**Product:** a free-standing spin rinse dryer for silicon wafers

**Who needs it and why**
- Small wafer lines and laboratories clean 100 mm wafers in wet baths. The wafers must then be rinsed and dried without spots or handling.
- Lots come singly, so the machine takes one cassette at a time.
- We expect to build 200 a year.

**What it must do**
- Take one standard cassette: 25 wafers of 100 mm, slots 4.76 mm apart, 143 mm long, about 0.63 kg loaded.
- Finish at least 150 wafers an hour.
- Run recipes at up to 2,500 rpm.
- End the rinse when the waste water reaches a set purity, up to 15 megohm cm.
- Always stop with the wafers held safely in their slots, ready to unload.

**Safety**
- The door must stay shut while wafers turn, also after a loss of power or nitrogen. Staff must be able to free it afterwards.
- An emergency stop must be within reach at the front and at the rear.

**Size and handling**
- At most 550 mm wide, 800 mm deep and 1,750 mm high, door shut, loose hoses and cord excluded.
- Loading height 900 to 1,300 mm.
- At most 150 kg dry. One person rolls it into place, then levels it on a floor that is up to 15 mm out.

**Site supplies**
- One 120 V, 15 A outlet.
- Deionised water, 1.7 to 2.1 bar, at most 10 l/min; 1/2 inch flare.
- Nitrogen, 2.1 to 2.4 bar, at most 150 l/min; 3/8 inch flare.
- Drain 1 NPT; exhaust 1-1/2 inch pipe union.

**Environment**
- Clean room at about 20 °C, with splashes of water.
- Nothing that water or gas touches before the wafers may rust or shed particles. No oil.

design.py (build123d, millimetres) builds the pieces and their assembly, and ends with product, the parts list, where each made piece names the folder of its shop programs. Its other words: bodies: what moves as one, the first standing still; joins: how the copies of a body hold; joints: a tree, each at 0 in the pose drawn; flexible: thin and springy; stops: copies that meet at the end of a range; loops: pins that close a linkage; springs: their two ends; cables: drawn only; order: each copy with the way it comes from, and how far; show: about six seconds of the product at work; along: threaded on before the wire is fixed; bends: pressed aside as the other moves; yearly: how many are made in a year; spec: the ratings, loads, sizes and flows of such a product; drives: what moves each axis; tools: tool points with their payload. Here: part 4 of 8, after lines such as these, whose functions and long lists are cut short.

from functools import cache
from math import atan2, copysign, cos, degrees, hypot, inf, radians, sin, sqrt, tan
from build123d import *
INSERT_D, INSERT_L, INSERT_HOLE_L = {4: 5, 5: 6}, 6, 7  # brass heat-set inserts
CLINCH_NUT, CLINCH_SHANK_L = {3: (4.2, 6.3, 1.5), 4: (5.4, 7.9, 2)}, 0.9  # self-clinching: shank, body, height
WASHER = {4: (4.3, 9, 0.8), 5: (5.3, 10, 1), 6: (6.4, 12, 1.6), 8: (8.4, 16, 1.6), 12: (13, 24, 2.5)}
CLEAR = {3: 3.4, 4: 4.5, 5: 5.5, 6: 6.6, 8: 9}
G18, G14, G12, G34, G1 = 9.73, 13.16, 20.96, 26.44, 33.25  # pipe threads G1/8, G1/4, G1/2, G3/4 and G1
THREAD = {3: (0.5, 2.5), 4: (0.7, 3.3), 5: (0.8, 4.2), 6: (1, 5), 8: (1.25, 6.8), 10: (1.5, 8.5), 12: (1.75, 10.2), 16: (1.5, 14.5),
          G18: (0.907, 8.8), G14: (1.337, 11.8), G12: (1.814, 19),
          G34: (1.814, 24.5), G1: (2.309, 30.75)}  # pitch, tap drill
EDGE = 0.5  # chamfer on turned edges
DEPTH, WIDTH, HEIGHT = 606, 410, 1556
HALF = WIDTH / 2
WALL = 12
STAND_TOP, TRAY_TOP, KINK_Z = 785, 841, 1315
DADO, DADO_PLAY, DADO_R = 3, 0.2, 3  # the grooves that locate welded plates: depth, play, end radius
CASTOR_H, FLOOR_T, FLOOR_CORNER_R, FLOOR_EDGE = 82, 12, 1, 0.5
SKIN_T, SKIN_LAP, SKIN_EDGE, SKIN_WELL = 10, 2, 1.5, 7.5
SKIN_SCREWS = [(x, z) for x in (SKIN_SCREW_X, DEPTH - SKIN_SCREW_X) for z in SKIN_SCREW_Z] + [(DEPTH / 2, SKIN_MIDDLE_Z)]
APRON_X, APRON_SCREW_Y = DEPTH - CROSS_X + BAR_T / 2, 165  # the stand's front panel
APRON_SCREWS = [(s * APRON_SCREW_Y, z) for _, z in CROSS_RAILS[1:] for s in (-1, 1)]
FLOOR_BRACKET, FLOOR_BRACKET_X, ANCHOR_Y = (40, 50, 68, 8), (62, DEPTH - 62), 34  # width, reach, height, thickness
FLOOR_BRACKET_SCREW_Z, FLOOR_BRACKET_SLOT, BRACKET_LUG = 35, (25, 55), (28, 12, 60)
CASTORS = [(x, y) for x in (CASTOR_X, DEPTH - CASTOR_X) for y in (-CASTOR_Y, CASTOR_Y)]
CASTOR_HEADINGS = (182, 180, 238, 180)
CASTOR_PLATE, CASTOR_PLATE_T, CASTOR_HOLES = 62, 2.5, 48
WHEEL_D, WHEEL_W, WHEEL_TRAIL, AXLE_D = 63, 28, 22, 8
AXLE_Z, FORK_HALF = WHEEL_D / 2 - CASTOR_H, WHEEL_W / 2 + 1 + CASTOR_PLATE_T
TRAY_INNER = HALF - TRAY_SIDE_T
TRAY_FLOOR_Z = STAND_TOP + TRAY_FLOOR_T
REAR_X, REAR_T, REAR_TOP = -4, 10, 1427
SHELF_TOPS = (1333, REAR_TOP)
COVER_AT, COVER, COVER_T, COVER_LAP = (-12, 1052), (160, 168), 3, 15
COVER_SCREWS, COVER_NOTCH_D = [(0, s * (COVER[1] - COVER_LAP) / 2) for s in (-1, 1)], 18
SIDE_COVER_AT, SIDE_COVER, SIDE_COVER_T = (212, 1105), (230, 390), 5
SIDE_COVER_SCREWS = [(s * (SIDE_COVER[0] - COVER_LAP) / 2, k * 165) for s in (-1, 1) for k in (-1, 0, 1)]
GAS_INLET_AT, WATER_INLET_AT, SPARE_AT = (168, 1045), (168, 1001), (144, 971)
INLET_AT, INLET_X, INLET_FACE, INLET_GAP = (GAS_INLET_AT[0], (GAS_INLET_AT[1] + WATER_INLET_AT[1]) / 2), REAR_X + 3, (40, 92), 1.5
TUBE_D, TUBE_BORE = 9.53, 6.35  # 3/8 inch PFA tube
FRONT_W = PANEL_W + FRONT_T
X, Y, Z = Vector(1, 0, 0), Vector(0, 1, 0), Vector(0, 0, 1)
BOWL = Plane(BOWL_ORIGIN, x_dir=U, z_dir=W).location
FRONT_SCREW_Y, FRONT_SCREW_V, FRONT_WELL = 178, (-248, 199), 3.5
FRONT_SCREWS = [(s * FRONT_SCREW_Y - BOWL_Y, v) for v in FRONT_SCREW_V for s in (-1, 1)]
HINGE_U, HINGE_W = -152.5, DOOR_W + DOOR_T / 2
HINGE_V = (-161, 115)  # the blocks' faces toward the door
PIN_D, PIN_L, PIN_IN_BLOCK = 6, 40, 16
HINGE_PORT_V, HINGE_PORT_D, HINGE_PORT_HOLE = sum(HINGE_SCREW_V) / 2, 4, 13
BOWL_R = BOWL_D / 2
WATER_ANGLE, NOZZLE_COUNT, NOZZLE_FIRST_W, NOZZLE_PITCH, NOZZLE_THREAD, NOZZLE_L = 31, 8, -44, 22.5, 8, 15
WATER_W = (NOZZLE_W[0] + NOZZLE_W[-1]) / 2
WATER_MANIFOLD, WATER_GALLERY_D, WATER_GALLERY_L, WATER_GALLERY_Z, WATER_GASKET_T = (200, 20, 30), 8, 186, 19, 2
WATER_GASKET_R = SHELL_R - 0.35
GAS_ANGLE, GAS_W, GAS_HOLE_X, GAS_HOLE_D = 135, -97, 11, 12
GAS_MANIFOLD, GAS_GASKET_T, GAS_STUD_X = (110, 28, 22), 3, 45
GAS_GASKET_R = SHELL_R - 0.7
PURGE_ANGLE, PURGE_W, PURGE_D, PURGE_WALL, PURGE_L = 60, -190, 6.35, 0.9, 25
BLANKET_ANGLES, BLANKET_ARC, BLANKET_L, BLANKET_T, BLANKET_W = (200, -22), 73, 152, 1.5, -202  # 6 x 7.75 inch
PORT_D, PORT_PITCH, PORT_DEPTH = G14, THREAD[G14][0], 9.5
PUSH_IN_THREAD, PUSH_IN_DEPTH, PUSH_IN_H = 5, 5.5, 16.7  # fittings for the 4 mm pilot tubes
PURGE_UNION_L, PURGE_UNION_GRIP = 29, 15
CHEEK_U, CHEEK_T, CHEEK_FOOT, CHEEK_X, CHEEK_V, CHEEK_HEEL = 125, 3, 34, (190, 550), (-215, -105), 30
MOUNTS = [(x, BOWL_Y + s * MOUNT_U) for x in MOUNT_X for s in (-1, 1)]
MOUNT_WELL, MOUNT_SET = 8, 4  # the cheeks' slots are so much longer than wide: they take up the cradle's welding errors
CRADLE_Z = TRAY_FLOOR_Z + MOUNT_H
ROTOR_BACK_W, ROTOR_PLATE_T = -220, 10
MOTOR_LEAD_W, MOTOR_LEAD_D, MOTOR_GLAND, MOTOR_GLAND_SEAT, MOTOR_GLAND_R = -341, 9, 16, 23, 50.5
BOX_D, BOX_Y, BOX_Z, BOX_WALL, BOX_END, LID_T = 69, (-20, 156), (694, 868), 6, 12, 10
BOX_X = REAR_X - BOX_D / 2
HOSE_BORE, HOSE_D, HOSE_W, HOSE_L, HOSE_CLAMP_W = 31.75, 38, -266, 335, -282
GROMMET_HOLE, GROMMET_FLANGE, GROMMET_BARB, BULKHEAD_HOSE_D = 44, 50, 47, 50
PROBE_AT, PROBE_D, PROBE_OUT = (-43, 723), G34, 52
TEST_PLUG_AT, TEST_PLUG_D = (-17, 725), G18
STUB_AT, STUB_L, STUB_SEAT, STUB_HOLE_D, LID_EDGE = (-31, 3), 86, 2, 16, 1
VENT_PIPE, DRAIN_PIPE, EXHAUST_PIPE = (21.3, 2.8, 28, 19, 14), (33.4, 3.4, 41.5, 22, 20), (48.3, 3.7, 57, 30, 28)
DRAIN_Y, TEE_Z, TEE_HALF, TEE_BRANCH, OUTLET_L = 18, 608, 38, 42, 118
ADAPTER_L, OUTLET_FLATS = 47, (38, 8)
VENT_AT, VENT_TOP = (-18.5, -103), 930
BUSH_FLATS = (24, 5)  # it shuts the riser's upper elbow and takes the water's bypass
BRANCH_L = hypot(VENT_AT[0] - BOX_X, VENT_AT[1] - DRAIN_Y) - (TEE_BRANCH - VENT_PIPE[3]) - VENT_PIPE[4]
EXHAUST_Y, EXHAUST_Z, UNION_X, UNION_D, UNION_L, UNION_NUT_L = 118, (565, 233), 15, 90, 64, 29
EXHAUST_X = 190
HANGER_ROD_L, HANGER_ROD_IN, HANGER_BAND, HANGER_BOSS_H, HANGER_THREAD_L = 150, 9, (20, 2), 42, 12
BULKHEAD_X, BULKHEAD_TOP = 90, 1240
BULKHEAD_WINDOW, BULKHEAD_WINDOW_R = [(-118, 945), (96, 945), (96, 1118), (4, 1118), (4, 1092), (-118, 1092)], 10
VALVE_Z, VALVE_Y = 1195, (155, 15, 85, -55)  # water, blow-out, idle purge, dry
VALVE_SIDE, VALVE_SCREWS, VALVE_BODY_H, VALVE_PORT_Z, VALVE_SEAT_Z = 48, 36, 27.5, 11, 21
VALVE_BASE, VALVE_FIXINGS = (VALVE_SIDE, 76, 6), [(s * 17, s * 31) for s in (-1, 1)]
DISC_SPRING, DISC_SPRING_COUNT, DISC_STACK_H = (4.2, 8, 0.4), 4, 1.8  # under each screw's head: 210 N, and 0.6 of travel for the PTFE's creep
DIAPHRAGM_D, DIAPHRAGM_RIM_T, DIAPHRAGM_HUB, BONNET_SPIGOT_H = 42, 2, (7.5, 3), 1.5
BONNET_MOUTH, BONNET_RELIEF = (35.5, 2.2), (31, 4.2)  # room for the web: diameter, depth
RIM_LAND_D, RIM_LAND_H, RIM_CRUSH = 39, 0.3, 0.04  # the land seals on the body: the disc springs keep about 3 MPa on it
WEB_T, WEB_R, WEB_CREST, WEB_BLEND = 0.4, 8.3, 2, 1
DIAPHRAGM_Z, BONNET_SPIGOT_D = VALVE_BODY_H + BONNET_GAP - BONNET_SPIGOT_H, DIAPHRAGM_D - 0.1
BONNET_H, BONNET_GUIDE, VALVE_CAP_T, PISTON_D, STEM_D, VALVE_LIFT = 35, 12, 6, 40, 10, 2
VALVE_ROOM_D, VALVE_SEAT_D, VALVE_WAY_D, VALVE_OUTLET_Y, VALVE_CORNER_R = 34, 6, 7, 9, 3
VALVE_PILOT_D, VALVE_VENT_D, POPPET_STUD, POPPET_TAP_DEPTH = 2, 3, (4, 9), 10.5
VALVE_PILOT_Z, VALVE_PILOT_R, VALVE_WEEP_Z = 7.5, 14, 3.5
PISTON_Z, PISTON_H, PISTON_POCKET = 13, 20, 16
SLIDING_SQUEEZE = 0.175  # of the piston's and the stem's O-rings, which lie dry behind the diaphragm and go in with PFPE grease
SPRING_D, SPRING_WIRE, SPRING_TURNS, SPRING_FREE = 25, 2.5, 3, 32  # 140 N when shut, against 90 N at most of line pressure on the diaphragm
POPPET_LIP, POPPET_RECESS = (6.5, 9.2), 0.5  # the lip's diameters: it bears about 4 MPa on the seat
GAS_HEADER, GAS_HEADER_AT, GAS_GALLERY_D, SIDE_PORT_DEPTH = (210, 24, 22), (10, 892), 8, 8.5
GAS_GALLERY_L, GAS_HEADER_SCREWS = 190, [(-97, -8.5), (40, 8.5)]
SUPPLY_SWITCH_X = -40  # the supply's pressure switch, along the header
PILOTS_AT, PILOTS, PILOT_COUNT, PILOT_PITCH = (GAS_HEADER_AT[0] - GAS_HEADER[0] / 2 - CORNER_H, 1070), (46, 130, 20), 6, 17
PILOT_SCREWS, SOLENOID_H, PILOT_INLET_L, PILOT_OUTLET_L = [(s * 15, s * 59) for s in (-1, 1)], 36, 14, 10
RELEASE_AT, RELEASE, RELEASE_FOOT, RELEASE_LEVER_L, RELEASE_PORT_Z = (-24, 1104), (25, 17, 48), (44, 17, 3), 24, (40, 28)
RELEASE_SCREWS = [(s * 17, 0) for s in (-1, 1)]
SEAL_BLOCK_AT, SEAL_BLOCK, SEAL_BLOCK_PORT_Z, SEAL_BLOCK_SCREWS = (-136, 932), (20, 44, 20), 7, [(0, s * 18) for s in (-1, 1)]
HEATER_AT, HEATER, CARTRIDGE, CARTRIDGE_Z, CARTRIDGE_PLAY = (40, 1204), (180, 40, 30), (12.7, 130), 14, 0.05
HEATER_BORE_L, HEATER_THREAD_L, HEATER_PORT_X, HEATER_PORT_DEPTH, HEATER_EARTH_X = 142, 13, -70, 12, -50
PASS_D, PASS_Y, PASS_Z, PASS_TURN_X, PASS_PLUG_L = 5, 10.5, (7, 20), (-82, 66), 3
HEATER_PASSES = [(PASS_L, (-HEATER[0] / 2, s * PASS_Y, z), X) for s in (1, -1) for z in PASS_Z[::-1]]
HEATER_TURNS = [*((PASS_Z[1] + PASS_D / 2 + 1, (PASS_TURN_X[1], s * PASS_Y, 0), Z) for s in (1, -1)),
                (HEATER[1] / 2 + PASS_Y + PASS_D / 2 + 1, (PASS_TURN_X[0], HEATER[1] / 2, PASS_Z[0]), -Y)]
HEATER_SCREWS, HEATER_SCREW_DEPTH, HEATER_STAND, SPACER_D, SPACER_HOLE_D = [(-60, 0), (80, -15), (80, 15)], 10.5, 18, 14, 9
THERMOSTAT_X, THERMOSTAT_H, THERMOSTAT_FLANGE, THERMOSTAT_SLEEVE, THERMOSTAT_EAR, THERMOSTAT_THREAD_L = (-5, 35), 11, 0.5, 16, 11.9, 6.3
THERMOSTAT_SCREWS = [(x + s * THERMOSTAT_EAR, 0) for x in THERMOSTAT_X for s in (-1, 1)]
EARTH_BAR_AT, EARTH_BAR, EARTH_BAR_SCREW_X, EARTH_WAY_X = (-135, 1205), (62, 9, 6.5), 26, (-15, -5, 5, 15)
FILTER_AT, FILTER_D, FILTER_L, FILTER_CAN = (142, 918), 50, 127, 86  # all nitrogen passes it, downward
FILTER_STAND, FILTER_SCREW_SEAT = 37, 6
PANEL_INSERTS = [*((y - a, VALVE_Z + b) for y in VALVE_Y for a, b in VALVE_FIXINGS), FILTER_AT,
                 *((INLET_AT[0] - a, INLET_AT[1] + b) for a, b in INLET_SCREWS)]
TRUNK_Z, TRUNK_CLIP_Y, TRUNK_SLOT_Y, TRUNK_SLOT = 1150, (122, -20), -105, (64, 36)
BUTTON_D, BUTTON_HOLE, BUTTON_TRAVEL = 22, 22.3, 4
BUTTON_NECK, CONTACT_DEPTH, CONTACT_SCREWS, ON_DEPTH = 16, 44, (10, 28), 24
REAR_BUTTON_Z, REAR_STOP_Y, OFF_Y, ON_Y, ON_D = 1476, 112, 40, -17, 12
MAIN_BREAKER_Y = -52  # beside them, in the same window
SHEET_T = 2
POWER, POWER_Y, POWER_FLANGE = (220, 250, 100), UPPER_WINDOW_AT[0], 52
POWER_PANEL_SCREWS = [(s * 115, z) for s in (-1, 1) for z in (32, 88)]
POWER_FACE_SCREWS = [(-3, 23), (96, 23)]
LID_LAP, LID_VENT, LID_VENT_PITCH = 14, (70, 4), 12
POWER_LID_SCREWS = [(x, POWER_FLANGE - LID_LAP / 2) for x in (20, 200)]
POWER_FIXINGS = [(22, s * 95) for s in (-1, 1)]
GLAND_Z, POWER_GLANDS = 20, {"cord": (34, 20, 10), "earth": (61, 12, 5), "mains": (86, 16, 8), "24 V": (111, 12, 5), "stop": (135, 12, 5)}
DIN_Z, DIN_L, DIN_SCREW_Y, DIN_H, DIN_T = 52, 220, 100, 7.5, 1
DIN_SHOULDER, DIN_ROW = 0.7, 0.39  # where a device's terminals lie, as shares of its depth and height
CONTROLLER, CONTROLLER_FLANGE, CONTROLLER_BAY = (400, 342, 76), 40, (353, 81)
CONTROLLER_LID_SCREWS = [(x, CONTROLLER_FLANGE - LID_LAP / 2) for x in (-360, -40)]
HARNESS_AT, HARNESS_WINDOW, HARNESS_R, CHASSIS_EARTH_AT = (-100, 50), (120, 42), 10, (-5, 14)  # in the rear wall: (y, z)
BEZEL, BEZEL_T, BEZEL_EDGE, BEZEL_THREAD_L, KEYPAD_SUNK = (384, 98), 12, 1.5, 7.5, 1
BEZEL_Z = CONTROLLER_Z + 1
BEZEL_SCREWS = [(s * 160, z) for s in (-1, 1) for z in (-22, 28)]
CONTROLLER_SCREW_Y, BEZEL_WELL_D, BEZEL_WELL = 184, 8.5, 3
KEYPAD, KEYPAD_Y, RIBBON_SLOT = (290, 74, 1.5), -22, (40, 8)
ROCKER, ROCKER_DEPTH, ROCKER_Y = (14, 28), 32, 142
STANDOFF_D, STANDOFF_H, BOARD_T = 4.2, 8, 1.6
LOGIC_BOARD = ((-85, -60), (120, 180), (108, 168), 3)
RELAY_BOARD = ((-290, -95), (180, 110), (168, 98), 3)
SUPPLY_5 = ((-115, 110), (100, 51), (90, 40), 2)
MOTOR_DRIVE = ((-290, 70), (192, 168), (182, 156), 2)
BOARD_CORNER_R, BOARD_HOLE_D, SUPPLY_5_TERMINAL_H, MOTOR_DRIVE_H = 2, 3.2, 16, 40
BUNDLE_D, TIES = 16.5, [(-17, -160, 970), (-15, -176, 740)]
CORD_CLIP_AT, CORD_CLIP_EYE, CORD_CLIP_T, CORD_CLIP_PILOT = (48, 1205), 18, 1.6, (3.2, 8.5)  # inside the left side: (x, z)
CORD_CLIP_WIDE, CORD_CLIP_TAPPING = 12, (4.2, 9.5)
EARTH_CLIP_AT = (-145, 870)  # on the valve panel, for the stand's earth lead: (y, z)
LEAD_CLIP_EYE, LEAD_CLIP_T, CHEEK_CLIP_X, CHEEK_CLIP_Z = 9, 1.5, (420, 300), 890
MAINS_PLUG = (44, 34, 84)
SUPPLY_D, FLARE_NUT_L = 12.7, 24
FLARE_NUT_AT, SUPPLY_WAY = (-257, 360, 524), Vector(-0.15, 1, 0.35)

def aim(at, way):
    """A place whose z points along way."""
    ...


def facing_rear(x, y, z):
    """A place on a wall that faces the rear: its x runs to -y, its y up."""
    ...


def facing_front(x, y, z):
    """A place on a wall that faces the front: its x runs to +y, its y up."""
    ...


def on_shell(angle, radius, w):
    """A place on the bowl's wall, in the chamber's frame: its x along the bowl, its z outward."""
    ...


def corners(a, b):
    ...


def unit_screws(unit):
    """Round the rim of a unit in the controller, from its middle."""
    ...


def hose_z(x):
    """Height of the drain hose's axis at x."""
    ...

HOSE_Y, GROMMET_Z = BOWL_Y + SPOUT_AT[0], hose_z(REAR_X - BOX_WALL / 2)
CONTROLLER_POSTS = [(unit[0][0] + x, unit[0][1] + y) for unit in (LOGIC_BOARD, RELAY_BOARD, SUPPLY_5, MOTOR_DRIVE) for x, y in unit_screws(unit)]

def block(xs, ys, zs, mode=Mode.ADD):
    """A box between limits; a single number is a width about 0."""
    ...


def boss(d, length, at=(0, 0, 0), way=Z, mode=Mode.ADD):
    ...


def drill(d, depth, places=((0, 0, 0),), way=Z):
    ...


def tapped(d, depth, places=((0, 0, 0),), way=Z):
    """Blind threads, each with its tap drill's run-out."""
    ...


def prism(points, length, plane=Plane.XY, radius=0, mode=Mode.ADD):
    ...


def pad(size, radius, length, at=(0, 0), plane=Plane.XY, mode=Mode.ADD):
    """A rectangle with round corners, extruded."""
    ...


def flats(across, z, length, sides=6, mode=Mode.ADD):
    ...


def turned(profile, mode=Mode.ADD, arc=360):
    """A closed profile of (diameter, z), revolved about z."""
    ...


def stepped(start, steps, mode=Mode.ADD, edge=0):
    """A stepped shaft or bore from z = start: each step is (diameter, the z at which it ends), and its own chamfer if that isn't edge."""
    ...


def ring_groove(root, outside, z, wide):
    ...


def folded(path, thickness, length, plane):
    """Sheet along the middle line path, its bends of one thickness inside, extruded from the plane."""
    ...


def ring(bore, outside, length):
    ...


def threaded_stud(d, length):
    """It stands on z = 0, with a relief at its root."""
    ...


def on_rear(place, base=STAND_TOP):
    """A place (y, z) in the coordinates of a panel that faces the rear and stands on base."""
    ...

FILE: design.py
def make_probe():
    """Resistivity cell with its plug; its shoulder is z = 0."""
    with BuildPart() as probe:
        turned([(0, -55), (13, -55), (13, -BOX_END), (PROBE_D, -BOX_END), (PROBE_D, 0), (33, 0), (33, 13), (26, 14), (26, 22), (21, 38), (26, 39),
                (26, PROBE_OUT - 4), (12, PROBE_OUT), (0, PROBE_OUT)])
    return probe.part


def make_test_plug():
    with BuildPart() as plug:
        boss(TEST_PLUG_D, 9, way=-Z)
        flats(13, 0, 5)
    return plug.part


def make_drain_hose():
    return ring(HOSE_BORE, HOSE_D, HOSE_L)


def make_hose_clamp():
    with BuildPart() as clamp:
        boss(HOSE_D + 0.8, 10)
        boss(8, 20, (HOSE_D / 2 + 4, -10, 5), Y)
        drill(HOSE_D - 1, 10)
    return clamp.part


# Pipes and fittings, Schedule 40 PVC


def pipe(size, length):
    return ring(size[0] - 2 * size[1], size[0], length)


NIPPLE_L = 2 * DRAIN_PIPE[3] + 1
EXHAUST_TOP = BOX_Z[0] - ADAPTER_L + EXHAUST_PIPE[3]
UNION_SEAT = UNION_X + UNION_L - EXHAUST_PIPE[3]


def make_lid_stub():
    return pipe(VENT_PIPE, STUB_L)


def make_vent_branch():
    return pipe(VENT_PIPE, BRANCH_L)


def make_vent_riser():
    return pipe(VENT_PIPE, VENT_TOP - TEE_Z - 2 * VENT_PIPE[4])


def make_drain_nipple():
    return pipe(DRAIN_PIPE, NIPPLE_L)


def make_exhaust_drop():
    return pipe(EXHAUST_PIPE, EXHAUST_TOP - EXHAUST_Z[0] - EXHAUST_PIPE[4])


def make_exhaust_run():
    return pipe(EXHAUST_PIPE, EXHAUST_X - BOX_X - 2 * EXHAUST_PIPE[4])


def make_exhaust_leg():
    return pipe(EXHAUST_PIPE, EXHAUST_Z[0] - EXHAUST_Z[1] - 2 * EXHAUST_PIPE[4])


def make_exhaust_tail():
    return pipe(EXHAUST_PIPE, EXHAUST_X - EXHAUST_PIPE[4] - UNION_SEAT)


def make_elbow(size):
    """About its corner, with sockets toward +x and +z."""
    outside, wall, hub, socket, reach = size
    with BuildPart() as elbow:
        with BuildSketch(Plane.XY.offset(reach)):
            Circle(hub / 2 - 1.5)
            Circle(outside / 2 - wall, mode=Mode.SUBTRACT)
        revolve(axis=Axis((reach, 0, reach), -Y), revolution_arc=90)
        for way in (X, Z):
            boss(hub, socket, way * reach, way)
            drill(outside + 0.1, socket, [way * reach], way)
    return elbow.part

def make_bypass_bush():
    """Its outer face is z = 0"""
    outside, _, _, socket, _ = VENT_PIPE
    across, high = BUSH_FLATS
    with BuildPart() as bush:
        boss(outside, high + socket, way=-Z)
        flats(across, -high, high)
        stepped(0, [(PORT_D, -PORT_DEPTH), (THREAD[PORT_D][1], -high - socket)], Mode.SUBTRACT)
    return bush.part


def make_adapter(size):
    """G1 above z = 0, a socket below."""
    outside, _, hub, socket, _ = size
    with BuildPart() as adapter:
        stepped(BOX_END, [(G1, 0), (hub, -ADAPTER_L)])
        flats(hub + 1, -9, 9, 8)
        stepped(BOX_END, [(G1 - 2 * DRAIN_PIPE[1], socket - ADAPTER_L), (outside + 0.1, -ADAPTER_L)], Mode.SUBTRACT)
    return adapter.part


def make_drain_tee():
    outside, wall, hub, socket, _ = DRAIN_PIPE
    with BuildPart() as tee:
        Cylinder(hub / 2 + 0.5, 2 * TEE_HALF)
        boss(VENT_PIPE[2], TEE_BRANCH, way=Y)
        stepped(TEE_HALF, [(outside + 0.1, TEE_HALF - socket), (outside - 2 * wall, socket - TEE_HALF), (outside + 0.1, -TEE_HALF)], Mode.SUBTRACT)
        drill(VENT_PIPE[0] - 2 * VENT_PIPE[1], TEE_BRANCH, way=Y)
        drill(VENT_PIPE[0] + 0.1, VENT_PIPE[3], [Y * TEE_BRANCH], -Y)
    return tee.part


def make_drain_outlet():
    """A socket at the top, z = 0, and 1 NPT for the house drain below."""
    outside, wall, hub, socket, _ = DRAIN_PIPE
    with BuildPart() as outlet:
        boss(hub, OUTLET_L - OUTLET_FLATS[1], way=-Z)
        flats(OUTLET_FLATS[0], -OUTLET_L, OUTLET_FLATS[1], 8)
        stepped(0, [(outside + 0.1, -socket), (outside - 2 * wall, 18 - OUTLET_L), (outside, -OUTLET_L)], Mode.SUBTRACT)
    return outlet.part


def make_exhaust_union():
    outside, wall, hub, socket, _ = EXHAUST_PIPE
    with BuildPart() as union:
        stepped(0, [(UNION_D - 1, UNION_NUT_L), (hub + 9, UNION_L)], edge=1.5)
        with Locations(Z * UNION_NUT_L / 2), PolarLocations(UNION_D / 2 - 2, 16):
            Cylinder(2, UNION_NUT_L - 4)  # ribs of the nut
        stepped(0, [(hub + 9, 6), (outside - 2 * wall, UNION_L - socket), (outside + 0.1, UNION_L)], Mode.SUBTRACT)
    return union.part


def make_pipe_hanger():
    """A split ring about x, with a threaded boss on top"""
    outside, (wide, thick) = EXHAUST_PIPE[0], HANGER_BAND
    with BuildPart() as hanger:
        boss(outside + 2 * thick, wide, X * -wide / 2, X)
        block(wide, outside + 32, 2 * thick)
        for s in (-1, 1):
            boss(10, 6, (0, s * (outside / 2 + 10), 0))
            boss(5, 10, (0, s * (outside / 2 + 10), 0), -Z)
        flats(13, 0, HANGER_BOSS_H)
        drill(outside, wide, [X * -wide / 2], X)
        drill(6, HANGER_THREAD_L, [Z * HANGER_BOSS_H], -Z)
    return hanger.part


def make_flare_nut():
    """It is captive on the supply tube, and goes onto the house valve."""
    with BuildPart() as nut:
        stepped(0, [(20, 4), (25, FLARE_NUT_L)])
        stepped(0, [(SUPPLY_D, 8), (19, FLARE_NUT_L)], Mode.SUBTRACT)
    return nut.part


# Valve panel


def make_valve_panel():
    """Its rear face, which carries the valves, is z = 0."""
    def here(place, shifts=((0, 0),)):
        x, y = on_rear(place, TRAY_FLOOR_Z)
        return [(x + a, y + b) for a, b in shifts]

    with BuildPart() as panel:
        block(2 * TRAY_INNER, (-DADO, BULKHEAD_TOP - TRAY_FLOOR_Z), (-WALL, 0))
        prism([on_rear(point, TRAY_FLOOR_Z) for point in BULKHEAD_WINDOW], -WALL, radius=BULKHEAD_WINDOW_R, mode=Mode.SUBTRACT)
        drill(BULKHEAD_HOSE_D, WALL, here((HOSE_Y, hose_z(BULKHEAD_X + WALL / 2))), -Z)
        drill(INSERT_D[4], WALL, [on_rear(place, TRAY_FLOOR_Z) for place in PANEL_INSERTS], -Z)
        for at, screws in ((GAS_HEADER_AT, GAS_HEADER_SCREWS), (RELEASE_AT, RELEASE_SCREWS), (SEAL_BLOCK_AT, SEAL_BLOCK_SCREWS)):
            drill(3, WALL, here(at, screws), -Z)
        drill(HINGE_PORT_HOLE, WALL, here(SEAL_BLOCK_AT), -Z)
        drill(4, WALL, here(PILOTS_AT, PILOT_SCREWS), -Z)
        drill(SPACER_HOLE_D, WALL, here(HEATER_AT, [(-a, b) for a, b in HEATER_SCREWS]), -Z)
        drill(4, WALL, here(EARTH_BAR_AT, [(s * EARTH_BAR_SCREW_X, 0) for s in (-1, 1)]), -Z)
        drill(4, WALL, here(EARTH_CLIP_AT), -Z)
        drill(4, WALL, here((0, TRUNK_Z + CORD_CLIP_EYE), [(-y, 0) for y in TRUNK_CLIP_Y]), -Z)
        pad(TRUNK_SLOT, 12, -WALL, here((TRUNK_SLOT_Y, TRUNK_Z))[0], mode=Mode.SUBTRACT)
    return panel.part


def make_valve_base():
    """The valve is screwed together on it, and is tested and changed as one unit."""
    with BuildPart() as base:
        pad(VALVE_BASE, VALVE_CORNER_R, VALVE_BASE[2])
        drill(4, VALVE_BASE[2], corners(VALVE_SCREWS, VALVE_SCREWS))
        drill(CLEAR[4], VALVE_BASE[2], VALVE_FIXINGS)
    return base.part


def make_disc_springs():
    """A stack in series, at its working height."""
    (bore, outside, thick), pitch = DISC_SPRING, DISC_STACK_H / DISC_SPRING_COUNT
    with BuildPart() as stack:
        add(ring(bore, outside, DISC_STACK_H))
        for k in range(DISC_SPRING_COUNT + 1):
            gaping, touching = (outside, bore + thick) if k % 2 else (bore, outside - thick)
            turned([(touching, k * pitch), (gaping, (k - 1) * pitch + thick), (gaping, (k + 1) * pitch - thick)], Mode.SUBTRACT)
    return stack.part


def make_valve_body():
    """The fluid comes in at -y, rises through the seat and leaves at +y."""
    half, past = VALVE_SIDE / 2, 2
    with BuildPart() as body:
        pad((VALVE_SIDE, VALVE_SIDE), VALVE_CORNER_R, VALVE_BODY_H)
        stepped(VALVE_SEAT_Z, [(VALVE_ROOM_D, DIAPHRAGM_Z - DIAPHRAGM_RIM_T), (DIAPHRAGM_D, VALVE_BODY_H)], Mode.SUBTRACT)
        drill(VALVE_SEAT_D, VALVE_BODY_H, [(0, y, VALVE_PORT_Z - past) for y in (0, VALVE_OUTLET_Y)])
        for s, depth in ((-1, half), (1, half - VALVE_OUTLET_Y)):
            drill(VALVE_WAY_D, depth, [(0, s * half, VALVE_PORT_Z)], Y * -s)
            tapped(PORT_D, PORT_DEPTH, [(0, s * half, VALVE_PORT_Z)], Y * -s)
        drill(CLEAR[4], VALVE_BODY_H, corners(VALVE_SCREWS, VALVE_SCREWS))
    return body.part


def make_valve_diaphragm():
    """Poppet, web and rim are one piece, with no hole or joint on the wetted side. The bonnet clamps the rim's face, z = 0.

    It is screwed into the piston by its rim, and can't turn once that is clamped. The spring shuts it through the hub, not the stud.
    """
    hub, poppet, room, land, rim = (d / 2 for d in (DIAPHRAGM_HUB[0], POPPET_LIP[1], VALVE_ROOM_D, RIM_LAND_D, DIAPHRAGM_D - 0.2))
    top, seat, foot = DIAPHRAGM_HUB[1], VALVE_SEAT_Z - DIAPHRAGM_Z, -DIAPHRAGM_RIM_T - RIM_CRUSH
    middle, centre, back = (poppet + room) / 2, WEB_CREST - WEB_R, WEB_R + WEB_T
    springing = centre + sqrt(WEB_R**2 - (room - middle) ** 2)
    roots = [(hub, centre + sqrt(back**2 - (middle - hub) ** 2)), (middle + sqrt(back**2 - centre**2), 0)]
    with BuildPart() as diaphragm:
        with BuildSketch(Plane.XZ) as section:
            with BuildLine():
                Polyline(roots[0], (hub, top), (0, top), (0, seat), (poppet, seat), (poppet, springing))
                RadiusArc((poppet, springing), (room, springing), WEB_R)
                Polyline((room, springing), (room, foot), (land, foot), (land + RIM_LAND_H, foot + RIM_LAND_H), (rim, foot + RIM_LAND_H), (rim, 0),
                         roots[1])
                RadiusArc(*roots, back)
            make_face()
            fillet([section.vertices().sort_by_distance(root)[0] for root in roots], WEB_BLEND)
        revolve(axis=Axis.Z)
        with Locations(Z * top):
            add(threaded_stud(*POPPET_STUD))
        drill(POPPET_LIP[0], POPPET_RECESS, [Z * seat])
    return diaphragm.part


PILOT_PORT = (0, -VALVE_SIDE / 2, VALVE_PILOT_Z)


def make_valve_bonnet():
    """Its spigot's face, z = 0, enters the body and clamps the diaphragm's rim."""
    half = VALVE_SIDE / 2
    with BuildPart() as bonnet:
        pad((VALVE_SIDE, VALVE_SIDE), VALVE_CORNER_R, BONNET_H - BONNET_SPIGOT_H, plane=Plane.XY.offset(BONNET_SPIGOT_H))
        boss(BONNET_SPIGOT_D, BONNET_SPIGOT_H)
        stepped(0, [(*BONNET_MOUTH, 0), (*BONNET_RELIEF, 0), (STEM_D, BONNET_GUIDE), (PISTON_D, BONNET_H)], Mode.SUBTRACT, EDGE)
        drill(VALVE_PILOT_D, half, [(half, 0, VALVE_WEEP_Z)], -X)  # weep hole between the diaphragm and the stem's ring
        drill(VALVE_PILOT_D, half - VALVE_PILOT_R, [PILOT_PORT], Y)
        drill(VALVE_VENT_D, BONNET_GUIDE, [(0, -VALVE_PILOT_R, VALVE_PILOT_Z - VALVE_VENT_D / 2)])
        drill(INSERT_D[PUSH_IN_THREAD], INSERT_HOLE_L, [PILOT_PORT], Y)  # the fitting's gasket seals outside the insert
        drill(CLEAR[4], BONNET_H, corners(VALVE_SCREWS, VALVE_SCREWS))
    return bonnet.part


def make_valve_cap():
    with BuildPart() as cap:
        pad((VALVE_SIDE, VALVE_SIDE), VALVE_CORNER_R, VALVE_CAP_T)
        drill(CLEAR[4], VALVE_CAP_T, corners(VALVE_SCREWS, VALVE_SCREWS))
        drill(VALVE_VENT_D, VALVE_CAP_T)  # vents the spring's room
    return cap.part


PISTON_RING, STEM_RING = (37, 1.5, PISTON_Z + 3), (7, 1.5, 7.7)  # bore, cord, height over the diaphragm


def make_valve_piston():
    """Its stem stands on the diaphragm's hub; z = 0 is the diaphragm's rim."""
    end, top = DIAPHRAGM_HUB[1], PISTON_Z + PISTON_H
    with BuildPart() as piston:
        stepped(end, [(STEM_D - 0.1, PISTON_Z), (PISTON_D - 0.1, top)], edge=EDGE)
        for bore, cord, z in (PISTON_RING, STEM_RING):
            ring_groove(bore + 2 * SLIDING_SQUEEZE, PISTON_D, z, 1.4 * cord)
        drill(SPRING_D + 1, PISTON_POCKET, [(0, 0, top)], -Z)
        tapped(POPPET_STUD[0], POPPET_TAP_DEPTH, [Z * end])
    return piston.part


SPRING_Z = PISTON_Z + PISTON_H - PISTON_POCKET


def make_valve_spring():
    rise = BONNET_H - SPRING_Z - SPRING_WIRE
    with BuildPart() as spring:
        with BuildLine():
            coil = Helix(rise / SPRING_TURNS, rise, (SPRING_D - SPRING_WIRE) / 2, (0, 0, SPRING_WIRE / 2))
        with BuildSketch(Plane(coil @ 0, z_dir=coil % 0)):
            Circle(SPRING_WIRE / 2)
        sweep(is_frenet=True)
    return spring.part


def make_gas_header():
    """Filtered nitrogen comes in under the last outlet and goes to three valves, the supply's switch and, at +x, the pilots."""
    long, wide, high = GAS_HEADER
    outlets = [(GAS_HEADER_AT[0] - y, wide / 2, VALVE_PORT_Z) for y in VALVE_Y[1:]]
    with BuildPart() as header:
        block(long, wide, (0, high))
        drill(GAS_GALLERY_D, GAS_GALLERY_L, [(long / 2, 0, VALVE_PORT_Z)], -X)
        tapped(PORT_D, PORT_DEPTH, [(long / 2, 0, VALVE_PORT_Z)], -X)
        for d, places, way in ((PORT_D, outlets, -Y), (PORT_D, [Vector(outlets[-1]) - Y * wide], Y), (G18, [(SUPPLY_SWITCH_X, 0, high)], -Z)):
            drill(d, SIDE_PORT_DEPTH, places, way)
            drill(THREAD[d][1], wide / 2, places, way)
        drill(CLEAR[3], high, GAS_HEADER_SCREWS)
    return header.part


def make_pressure_switch():
    with BuildPart() as switch:
        stepped(-7, [(G18, 0), (13, 6), (28, 32)])
        flats(14, 0, 6)
        for s in (-1, 1):
            block((s * 6, s * 6.8), 6.3, (32, 40))
    return switch.part


def make_pilot_manifold():
    """The supply enters below; the common exhaust has a silencer on top. The lowest valve, the door seal's, has two coils and no spring."""
    wide, long, high = PILOTS
    with BuildPart() as pilots:
        block(wide, long, (0, high))
        with GridLocations(0, PILOT_PITCH, 1, PILOT_COUNT):
            block(30, 15, (high, high + SOLENOID_H))
            boss(9, PILOT_OUTLET_L, (-wide / 2, 0, VALVE_PORT_Z), -X)
        with Locations((0, (1 - PILOT_COUNT) * PILOT_PITCH / 2)):
            block(wide, 15, (high, high + SOLENOID_H))
        boss(16, PILOT_INLET_L, (0, -long / 2, VALVE_PORT_Z), -Y)
        boss(13, 28, (0, long / 2, VALVE_PORT_Z), Y)
        drill(CLEAR[4], high, PILOT_SCREWS)
    return pilots.part


RELEASE_PORTS = [(RELEASE[0] / 2, 0, z) for z in RELEASE_PORT_Z]  # in, out


def make_release_valve():
    """Thrown, its lever shuts the door seal off from its pilot and vents it."""
    wide, thick, high = RELEASE
    with BuildPart() as valve:
        pad(RELEASE_FOOT, 2, RELEASE_FOOT[2])
        block(wide, thick, (0, high))
        stepped(high, [(12, high + 6), (4, high + RELEASE_LEVER_L)])
        drill(CLEAR[3], RELEASE_FOOT[2], RELEASE_SCREWS)
        drill(PUSH_IN_THREAD, PUSH_IN_DEPTH, RELEASE_PORTS, -X)
    return valve.part


SEAL_BLOCK_INLET = (-SEAL_BLOCK[0] / 2, 0, SEAL_BLOCK_PORT_Z)


def make_seal_block():
    """A tee: the door seal's gas comes in at -x and leaves through the panel, z = 0; the switch stands on top."""
    wide, long, high = SEAL_BLOCK
    way = THREAD[PUSH_IN_THREAD][1]
    with BuildPart() as tee:
        block(wide, long, (0, high))
        tapped(G18, SIDE_PORT_DEPTH, [Z * high], -Z)
        for mouth, inward in (((0, 0, 0), Z), (SEAL_BLOCK_INLET, X)):
            drill(PUSH_IN_THREAD, PUSH_IN_DEPTH, [mouth], inward)
            drill(way, wide / 2, [mouth], inward)
        drill(CLEAR[3], high, SEAL_BLOCK_SCREWS)
    return tee.part


HEATER_PORTS = [((HEATER_PORT_X, s * HEATER[1] / 2, PASS_Z[1]), Y * s) for s in (1, -1)]  # in, out: place and outward way


def make_heater_body():
    """The gas comes in at +y, runs to and fro in four drillings round the cartridge, and leaves at -y."""
    long, wide, high = HEATER
    with BuildPart() as body:
        block(long, wide, (0, high))
        drill(CARTRIDGE[0], HEATER_BORE_L, [(long / 2, 0, CARTRIDGE_Z)], -X)
        tapped(G12, HEATER_THREAD_L, [(long / 2, 0, CARTRIDGE_Z)], -X)
        for depth, mouth, way in (*HEATER_PASSES, *HEATER_TURNS):
            drill(PASS_D, depth, [mouth], way)
        for mouth, outward in HEATER_PORTS:
            drill(PORT_D, PORT_DEPTH, [mouth], -outward)
            drill(THREAD[PORT_D][1], HEATER_PORT_DEPTH, [mouth], -outward)
        tapped(G18, SIDE_PORT_DEPTH, [HEATER_PASSES[0][1]], X)  # its switch has pressure only while the dry valve is open
        tapped(5, HEATER_SCREW_DEPTH, HEATER_SCREWS)
        tapped(3, THERMOSTAT_THREAD_L, [(x, y, high) for x, y in THERMOSTAT_SCREWS], -Z)
    return body.part


def make_heater_plug():
    with BuildPart() as plug:
        boss(PASS_D - 0.05, PASS_PLUG_L)
    return plug.part


def make_thermostat():
    """Its face lies on z = 0. Its terminals are potted, and its leads leave through sleeves along y."""
    with BuildPart() as thermostat:
        with BuildSketch():
            SlotCenterToCenter(2 * THERMOSTAT_EAR, 6)
            Circle(9)
        extrude(amount=THERMOSTAT_FLANGE)
        boss(16, THERMOSTAT_H + 4)
        boss(5, 2 * THERMOSTAT_SLEEVE, (0, -THERMOSTAT_SLEEVE, THERMOSTAT_H), Y)
        drill(CLEAR[3], THERMOSTAT_FLANGE, [(s * THERMOSTAT_EAR, 0) for s in (-1, 1)])
    return thermostat.part


def make_cut_out():
    with BuildPart() as cut_out:
        add(make_thermostat())
        boss(6, THERMOSTAT_H + 8)  # its reset button
    return cut_out.part


def make_heater_spacer():
    """Its spigot passes through the valve panel, so that the screw clamps steel on steel; its shoulder is z = 0."""
    with BuildPart() as spacer:
        stepped(-WALL, [(SPACER_HOLE_D - 0.4, 0), (SPACER_D, HEATER_STAND)])
        drill(CLEAR[5], WALL + HEATER_STAND, [Z * -WALL])
    return spacer.part


def make_earth_bar():
    long, wide, high = EARTH_BAR
    with BuildPart() as bar:
        block(long, wide, (0, high))
        for x in EARTH_WAY_X:
            boss(6, high + 4, (x, 0))
        block(long, 1, (high + 2.5, high + 4), Mode.SUBTRACT)
        drill(4.2, wide, [(x, -wide / 2, high / 2) for x in EARTH_WAY_X], Y)
        drill(CLEAR[4], high, [(s * EARTH_BAR_SCREW_X, 0) for s in (-1, 1)])
    return bar.part


def make_cartridge_heater():
    with BuildPart() as heater:
        stepped(-CARTRIDGE[1] - 10, [(CARTRIDGE[0] - CARTRIDGE_PLAY, -10), (G12, 0), (CARTRIDGE[0], 16)])
        flats(24, 0, 8)
    return heater.part


def make_gas_filter():
    with BuildPart() as gas_filter:
        stepped(-FILTER_L / 2, [(22, -FILTER_CAN / 2), (FILTER_D, FILTER_CAN / 2), (22, FILTER_L / 2)])
        chamfer(gas_filter.edges().filter_by(GeomType.CIRCLE).group_by(SortBy.RADIUS)[-1], 5)
        drill(TUBE_BORE, FILTER_L, [(0, 0, -FILTER_L / 2)])
    return gas_filter.part


def make_filter_clip():
    with BuildPart() as clip:
        block(24, 20, (0, FILTER_STAND))
        boss(FILTER_D + 6, 20, (0, -10, FILTER_STAND), Y)
        drill(FILTER_D, 20, [(0, -10, FILTER_STAND)], Y)
        block(FILTER_D - 10, 20, (FILTER_STAND, 2 * FILTER_STAND), Mode.SUBTRACT)
        stepped(0, [(CLEAR[4], FILTER_SCREW_SEAT), (10.5, FILTER_STAND)], Mode.SUBTRACT)
    return clip.part


# Buttons: each collar seats on its panel at z = 0


def make_button_body(high=13):
    with BuildPart() as body:
        turned([(0, -BUTTON_NECK), (BUTTON_D, -BUTTON_NECK), (BUTTON_D, 0), (30, 0), (30, high - 10), (27.5, high), (25, high), (25, 1), (0, 1)])
    return body.part


def make_button_cap():
    with BuildPart() as cap:
        stepped(1 + BUTTON_TRAVEL, [(24.8, 12.5)])
        fillet(cap.edges().sort_by(Axis.Z)[-1], 0.8)
    return cap.part


def make_mushroom():
    with BuildPart() as head:
        turned([(0, 1 + BUTTON_TRAVEL), (24.8, 1 + BUTTON_TRAVEL), (24.8, 17.5), (29, 17.5), (30, 21), (40, 23), (40, 27), (34, 29.5), (0, 30.5)])
    return head.part


def make_contact_block():
    """Ring nut and contacts; it bears on the panel's back at z = 0."""
    with BuildPart() as contacts:
        boss(29, 14, way=-Z)
        pad((30, 38), 2, -8, plane=Plane.XY.offset(-14))
        with GridLocations(CONTACT_SCREWS[0], 0, 2, 1):
            block(9.6, 38, (-CONTACT_DEPTH, -22))
        drill(BUTTON_D, 15, way=-Z)
        drill(6, 3, [(a, b, -CONTACT_DEPTH) for a, b in corners(*CONTACT_SCREWS)])
    return contacts.part


def make_on_button_body():
    with BuildPart() as body:
        stepped(-ON_DEPTH, [(ON_D, 0), (15, 4)])
        drill(11.1, 8, [(0, 0, 4)], -Z)
    return body.part


def make_on_button_cap():
    with BuildPart() as cap:
        stepped(-2, [(11, 6), (14, 10)])
    return cap.part


# Power module and controller


def pan(size, flange, start=0):
    """A sheet pan from x = start: two full end walls and two low side flanges."""
    long, wide, high = size
    t, relief = SHEET_T, 3 * SHEET_T
    folded([(start + t / 2, high), (start + t / 2, t / 2), (start + long - t / 2, t / 2), (start + long - t / 2, high)], t, wide - 2 * relief + t,
           Plane.XZ.offset(relief - (wide + t) / 2))
    folded([((t - wide) / 2, flange), ((t - wide) / 2, t / 2), ((wide - t) / 2, t / 2), ((wide - t) / 2, flange)], t, long - 2 * relief,
           Plane.YZ.offset(start + relief))


def make_power_box():
    long, wide, _ = POWER
    button_z = REAR_BUTTON_Z - REAR_TOP
    with BuildPart() as box:
        pan(POWER, POWER_FLANGE)
        drill(BUTTON_HOLE, SHEET_T, [(0, y - POWER_Y, button_z) for y in (REAR_STOP_Y, OFF_Y)], X)
        drill(ON_D + 0.2, SHEET_T, [(0, ON_Y - POWER_Y, button_z)], X)
        pad([side + DADO_PLAY for side in ROCKER], 2, SHEET_T, (MAIN_BREAKER_Y - POWER_Y, button_z), Plane.YZ, Mode.SUBTRACT)
        drill(CLEAR[4], SHEET_T, [(0, y, z) for y, z in POWER_PANEL_SCREWS], X)
        drill(4, SHEET_T, [(0, y, z) for y, z in POWER_FACE_SCREWS], X)
        drill(CLINCH_NUT[4][0], SHEET_T, [(long, s * DIN_SCREW_Y, DIN_Z) for s in (-1, 1)], -X)
        drill(CLINCH_NUT[4][0], SHEET_T, POWER_FIXINGS)
        drill(CLINCH_NUT[3][0], wide, [(x, -wide / 2, z) for x, z in POWER_LID_SCREWS], Y)
        for x, thread, _ in POWER_GLANDS.values():
            drill(thread + 0.3, SHEET_T, [(x, -wide / 2, GLAND_Z)], Y)
    return box.part


def pan_lid(size, flange, screws, vent_x, vent_count, start=0):
    """It lies on a pan's end walls and laps over its side flanges."""
    long, wide, high = size
    side, top, edge = (wide + SHEET_T) / 2, high + SHEET_T / 2, flange - LID_LAP
    with BuildPart() as lid:
        folded([(-side, edge), (-side, top), (side, top), (side, edge)], SHEET_T, long, Plane.YZ.offset(start))
        drill(CLEAR[3], wide + 2 * SHEET_T, [(x, -wide / 2 - SHEET_T, z) for x, z in screws], Y)
        with BuildSketch(Plane.XY.offset(high)):
            with Locations((vent_x, 0)):
                with GridLocations(0, LID_VENT_PITCH, 1, vent_count):
                    SlotOverall(*LID_VENT)
        extrude(amount=SHEET_T, mode=Mode.SUBTRACT)
    return lid.part


def make_power_lid():
    """Vented over the supply."""
    return pan_lid(POWER, POWER_FLANGE, POWER_LID_SCREWS, 0.7 * POWER[0], 12)


def make_din_rail():
    """Top-hat rail 35 x 7.5, along x."""
    half = [(13.5, 0), (13.5, DIN_H - DIN_T), (17.5, DIN_H - DIN_T), (17.5, DIN_H), (12.5, DIN_H), (12.5, DIN_T)]
    with BuildPart() as rail:
        prism(half + [(-a, b) for a, b in half[::-1]], DIN_L, Plane.YZ.offset(-DIN_L / 2))
        drill(CLEAR[4], DIN_T, [(s * DIN_SCREW_Y, 0) for s in (-1, 1)])
    return rail.part


def pole_at(device, pole, row):
    """Poles count from the machine's left; row 1 lies above the rail and -1 below."""
    _, wide, high, deep, poles = device
    return wide / 2 - (pole + 0.5) * wide / poles, row * DIN_ROW * high, DIN_SHOULDER * deep


def make_din_device(device):
    """A case whose foot grips the rail; the rail's face is z = 0."""
    _, wide, high, deep, poles = device
    with BuildPart() as case:
        block(wide, high, (-4, DIN_SHOULDER * deep))
        block(wide, 0.55 * high, (0, deep))
        block(wide, 35, (-1, 0), Mode.SUBTRACT)
        block(wide, 32, (-4, 0), Mode.SUBTRACT)
        drill(4, 5, [pole_at(device, pole, row) for pole in range(poles) for row in (-1, 1)], -Z)
    return case.part


def make_controller_chassis():
    """The front wall's outer face is x = 0."""
    middle = BEZEL_Z - SHELF_TOPS[0]
    with BuildPart() as chassis:
        pan(CONTROLLER, CONTROLLER_FLANGE, -CONTROLLER[0])
        drill(STANDOFF_D, SHEET_T, CONTROLLER_POSTS)
        drill(CLEAR[3], SHEET_T, [(0, y, middle + z) for y, z in BEZEL_SCREWS], -X)
        pad(RIBBON_SLOT, 3, -SHEET_T, (KEYPAD_Y, middle), Plane.YZ, Mode.SUBTRACT)
        pad((ROCKER[0] + 2, ROCKER[1] + 2), 2, -SHEET_T, (ROCKER_Y, middle), Plane.YZ, Mode.SUBTRACT)
        pad(HARNESS_WINDOW, HARNESS_R, SHEET_T, HARNESS_AT, Plane.YZ.offset(-CONTROLLER[0]), Mode.SUBTRACT)
        drill(4, SHEET_T, [(-CONTROLLER[0], *CHASSIS_EARTH_AT)], X)
        drill(CLINCH_NUT[3][0], CONTROLLER[1], [(x, -CONTROLLER[1] / 2, z) for x, z in CONTROLLER_LID_SCREWS], Y)
    return chassis.part


def make_controller_lid():
    """Vented over motor drive and relay board."""
    return pan_lid(CONTROLLER, CONTROLLER_FLANGE, CONTROLLER_LID_SCREWS, MOTOR_DRIVE[0][0] + 50, 24, -CONTROLLER[0])


def make_edge_strip():
    """It lines the harness's window; the wall lies above z = 0."""
    def grown(by):
        return [side + 2 * by for side in HARNESS_WINDOW], HARNESS_R + by

    with BuildPart() as strip:
        pad(*grown(3), SHEET_T + 2, plane=Plane.XY.offset(-1))
        pad(*grown(4), SHEET_T, mode=Mode.SUBTRACT)
        pad(*grown(0), SHEET_T)
        pad(*grown(-1), SHEET_T + 2, plane=Plane.XY.offset(-1), mode=Mode.SUBTRACT)
    return strip.part


def make_bezel():
    with BuildPart() as bezel:
        pad(BEZEL, 4, BEZEL_T)
        chamfer(bezel.faces().sort_by(Axis.Z)[-1].edges(), BEZEL_EDGE)
        pad((KEYPAD[0] + 1, KEYPAD[1] + 1), 4.5, -KEYPAD_SUNK, (KEYPAD_Y, 0), Plane.XY.offset(BEZEL_T), Mode.SUBTRACT)
        pad(RIBBON_SLOT, 3, BEZEL_T, (KEYPAD_Y, 0), mode=Mode.SUBTRACT)
        pad(ROCKER, 2, BEZEL_T, (ROCKER_Y, 0), mode=Mode.SUBTRACT)
        tapped(3, BEZEL_THREAD_L, BEZEL_SCREWS)
        with Locations(*[(s * CONTROLLER_SCREW_Y, 0, BEZEL_T) for s in (-1, 1)]):
            CounterBoreHole(CLEAR[4] / 2, BEZEL_WELL_D / 2, BEZEL_WELL)
    return bezel.part


def make_keypad():
    """Eight keys under three displays: step, time or resistivity, and speed."""
    with BuildPart() as keypad:
        pad(KEYPAD, 4, KEYPAD[2])
        with BuildSketch(Plane.XY.offset(KEYPAD[2])):
            with Locations((0, -20)):
                with GridLocations(33, 0, 8, 1):
                    RectangleRounded(22, 16, 3)
            with Locations((0, 15)):
                with GridLocations(88, 0, 3, 1):
                    RectangleRounded(74, 26, 2)
        extrude(amount=0.8)
    return keypad.part


def make_rocker_breaker(wall):
    with BuildPart() as breaker:
        pad(ROCKER, 2, -ROCKER_DEPTH)
        pad((ROCKER[0] + 4, ROCKER[1] + 4), 2, 2)
        prism([(-11, 2), (11, 2), (11, 7), (0, 4), (-11, 3.5)], 11, Plane.YZ.offset(-5.5))
        for s in (-1, 1):  # barbs behind the wall that it sits in
            prism([(s * 13, -wall), (s * (ROCKER[1] / 2 + 0.6), -wall), (s * 13, -wall - 10)], 6, Plane.YZ.offset(-3))
    return breaker.part


def mounting_plate(unit):
    with BuildPart() as plate:
        pad(unit[1], BOARD_CORNER_R, BOARD_T)
        drill(BOARD_HOLE_D, BOARD_T, unit_screws(unit))
    return plate.part


def make_logic_board():
    return mounting_plate(LOGIC_BOARD)


def make_relay_board():
    return mounting_plate(RELAY_BOARD)


def make_logic_supply():
    with BuildPart() as supply:
        add(mounting_plate(SUPPLY_5))
        block((-25, 39), 51, (0, 28))
        block((-39, -25), 44, (0, SUPPLY_5_TERMINAL_H))
    return supply.part


def make_motor_drive():
    with BuildPart() as drive:
        add(mounting_plate(MOTOR_DRIVE))
        block(170, 168, (0, MOTOR_DRIVE_H))
        with Locations((60, 0, 0)):
            with GridLocations(0, 12, 1, 13):
                block(50, 8, (6, MOTOR_DRIVE_H), Mode.SUBTRACT)  # heat sink
    return drive.part

def make_mains_plug():
    """NEMA 5-15P with a ground-fault interrupter, its test and reset buttons on top; the cord enters at z = 0."""
    _, high, long = MAINS_PLUG
    with BuildPart() as plug:
        turned([(0, 0), (13, 0), (15, 14), (0, 14)])
        pad(MAINS_PLUG, 6, long - 14, plane=Plane.XY.offset(14))
        for s in (-1, 1):
            block((s * 5.6, s * 7.1), (-6.3, 0), (long, long + 16))
            boss(10, high / 2 + 2, (s * 8, 0, long / 2), Y)
        boss(4.8, 20, (0, 8.5, long))
    return plug.part


def make_cable_tie():
    with BuildPart() as tie:
        with BuildSketch():
            Circle(BUNDLE_D / 2 + 1.2)
            with Locations((0, -BUNDLE_D / 2 - 2)):
                Rectangle(6, 5)
            Circle(BUNDLE_D / 2, mode=Mode.SUBTRACT)
        extrude(amount=1.8, both=True)
    return tie.part


def make_p_clip(d, eye):
    """It lies on z = 0, about its screw; the cords run along y."""
    loop = (-eye, -CORD_CLIP_WIDE / 2, d / 2 + CORD_CLIP_T)
    with BuildPart() as clip:
        boss(d + 2 * CORD_CLIP_T, CORD_CLIP_WIDE, loop, Y)
        block((-eye, 0), CORD_CLIP_WIDE, (0, CORD_CLIP_T))
        boss(CORD_CLIP_WIDE, CORD_CLIP_T)
        drill(d, CORD_CLIP_WIDE, [loop], Y)
        drill(CLEAR[4], CORD_CLIP_T)
    return clip.part


def make_lead_clip():
    """A self-adhesive hook on z = 0; the leads run along x."""
    outside = LEAD_CLIP_EYE + 2 * LEAD_CLIP_T
    loop = (-5, 0, outside / 2)
    with BuildPart() as clip:
        boss(outside - 0.4, 10, loop, X)
        pad((19, 19), 2, LEAD_CLIP_T)
        drill(LEAD_CLIP_EYE - 0.4, 10, [loop], X)
        block(10, (0, outside), (LEAD_CLIP_T, 3 * LEAD_CLIP_T), Mode.SUBTRACT)
    return clip.part


# Places


def on_axis(w, u=0, v=0):
    return BOWL * Pos(u, v, w)


def from_behind(w, u=0, v=0):
    return BOWL * aim((u, v, w), -Z)


def on_washer(seat, d):
    return seat * Pos(0, 0, WASHER[d][2])


def glands(thread):
    """Their places, each with its cable's size."""
    return [(GLANDS[name], cable) for name, (_, d, cable) in POWER_GLANDS.items() if d == thread]


STAND_SIDES = [Plane((DEPTH / 2, s * HALF, CASTOR_H), x_dir=X * -s, z_dir=Y * s).location for s in (-1, 1)]
SKIN_WELLS = [side * Pos(x - DEPTH / 2, z - CASTOR_H, SKIN_T - SKIN_WELL) for side in STAND_SIDES for x, z in SKIN_SCREWS]
SKIN_WELLS += [facing_front(APRON_X + SKIN_T - SKIN_WELL, y, z) for y, z in APRON_SCREWS]
FLOOR_BRACKETS = [Plane((x, s * HALF, 0), x_dir=X * s, z_dir=Z).location for x in FLOOR_BRACKET_X for s in (-1, 1)]
FLOOR_BRACKET_SEATS = [place * aim((0, FLOOR_BRACKET[3], FLOOR_BRACKET_SCREW_Z), Y) for place in FLOOR_BRACKETS]
FORKS = [Pos(x, y, CASTOR_H) * Rot(0, 0, heading) for (x, y), heading in zip(CASTORS, CASTOR_HEADINGS)]
CASTOR_SCREWS = [aim((x + a, y + b, CASTOR_H - CASTOR_PLATE_T), -Z) for x, y in CASTORS for a, b in corners(CASTOR_HOLES, CASTOR_HOLES)]
WHEELS = [fork * Pos(WHEEL_TRAIL, 0, AXLE_Z) * Rot(90, 0, 0) for fork in FORKS]
MOUNT_SEATS = [aim((x, y, z), way) for z, way in ((STAND_TOP + MOUNT_WELL, -Z), (CRADLE_Z + CHEEK_T, Z)) for x, y in MOUNTS]
COVER_SEATS = [facing_rear(REAR_X, *COVER_AT) * Pos(a, b) for a, b in COVER_SCREWS]
SIDE_COVER_FACE = Plane((SIDE_COVER_AT[0], HALF, SIDE_COVER_AT[1]), x_dir=-X, z_dir=Y).location
SIDE_COVER_SEATS = [SIDE_COVER_FACE * Pos(a, b) for a, b in SIDE_COVER_SCREWS]
COVER_INSERTS = [seat * Pos(0, 0, -t) for seats, t in ((COVER_SEATS, COVER_T), (SIDE_COVER_SEATS, SIDE_COVER_T)) for seat in seats]
INLET_BRACKET = facing_rear(BULKHEAD_X, *INLET_AT)
WATER_INLET, GAS_INLET = [facing_rear(INLET_X, *at) for at in (WATER_INLET_AT, GAS_INLET_AT)]
FLARE_NUT = aim(FLARE_NUT_AT, SUPPLY_WAY)
FRONT_WELLS = [on_axis(FRONT_W - FRONT_WELL, u, v) for u, v in FRONT_SCREWS]
WATER_RAIL = BOWL * on_shell(WATER_ANGLE, WATER_GASKET_R + WATER_GASKET_T, WATER_W)
GAS_RAIL = BOWL * on_shell(GAS_ANGLE, GAS_GASKET_R + GAS_GASKET_T, GAS_W)
BLANKETS = [on_axis(BLANKET_W) * Rot(0, 0, angle) for angle in BLANKET_ANGLES]
PURGE_STUB = BOWL * on_shell(PURGE_ANGLE, BOWL_R, PURGE_W)
PURGE_UNION = PURGE_STUB * Pos(0, 0, PURGE_L - PURGE_UNION_GRIP)
MOTOR_LEAD = BOWL * aim((0, MOTOR_GLAND_R, MOTOR_LEAD_W), Y)
LOWER_PIN, UPPER_PIN = [BOWL * aim((HINGE_U, v + s * PIN_IN_BLOCK, HINGE_W), Y * -s) for v, s in zip(HINGE_V, (-1, 1))]
ROTOR = on_axis(ROTOR_BACK_W)
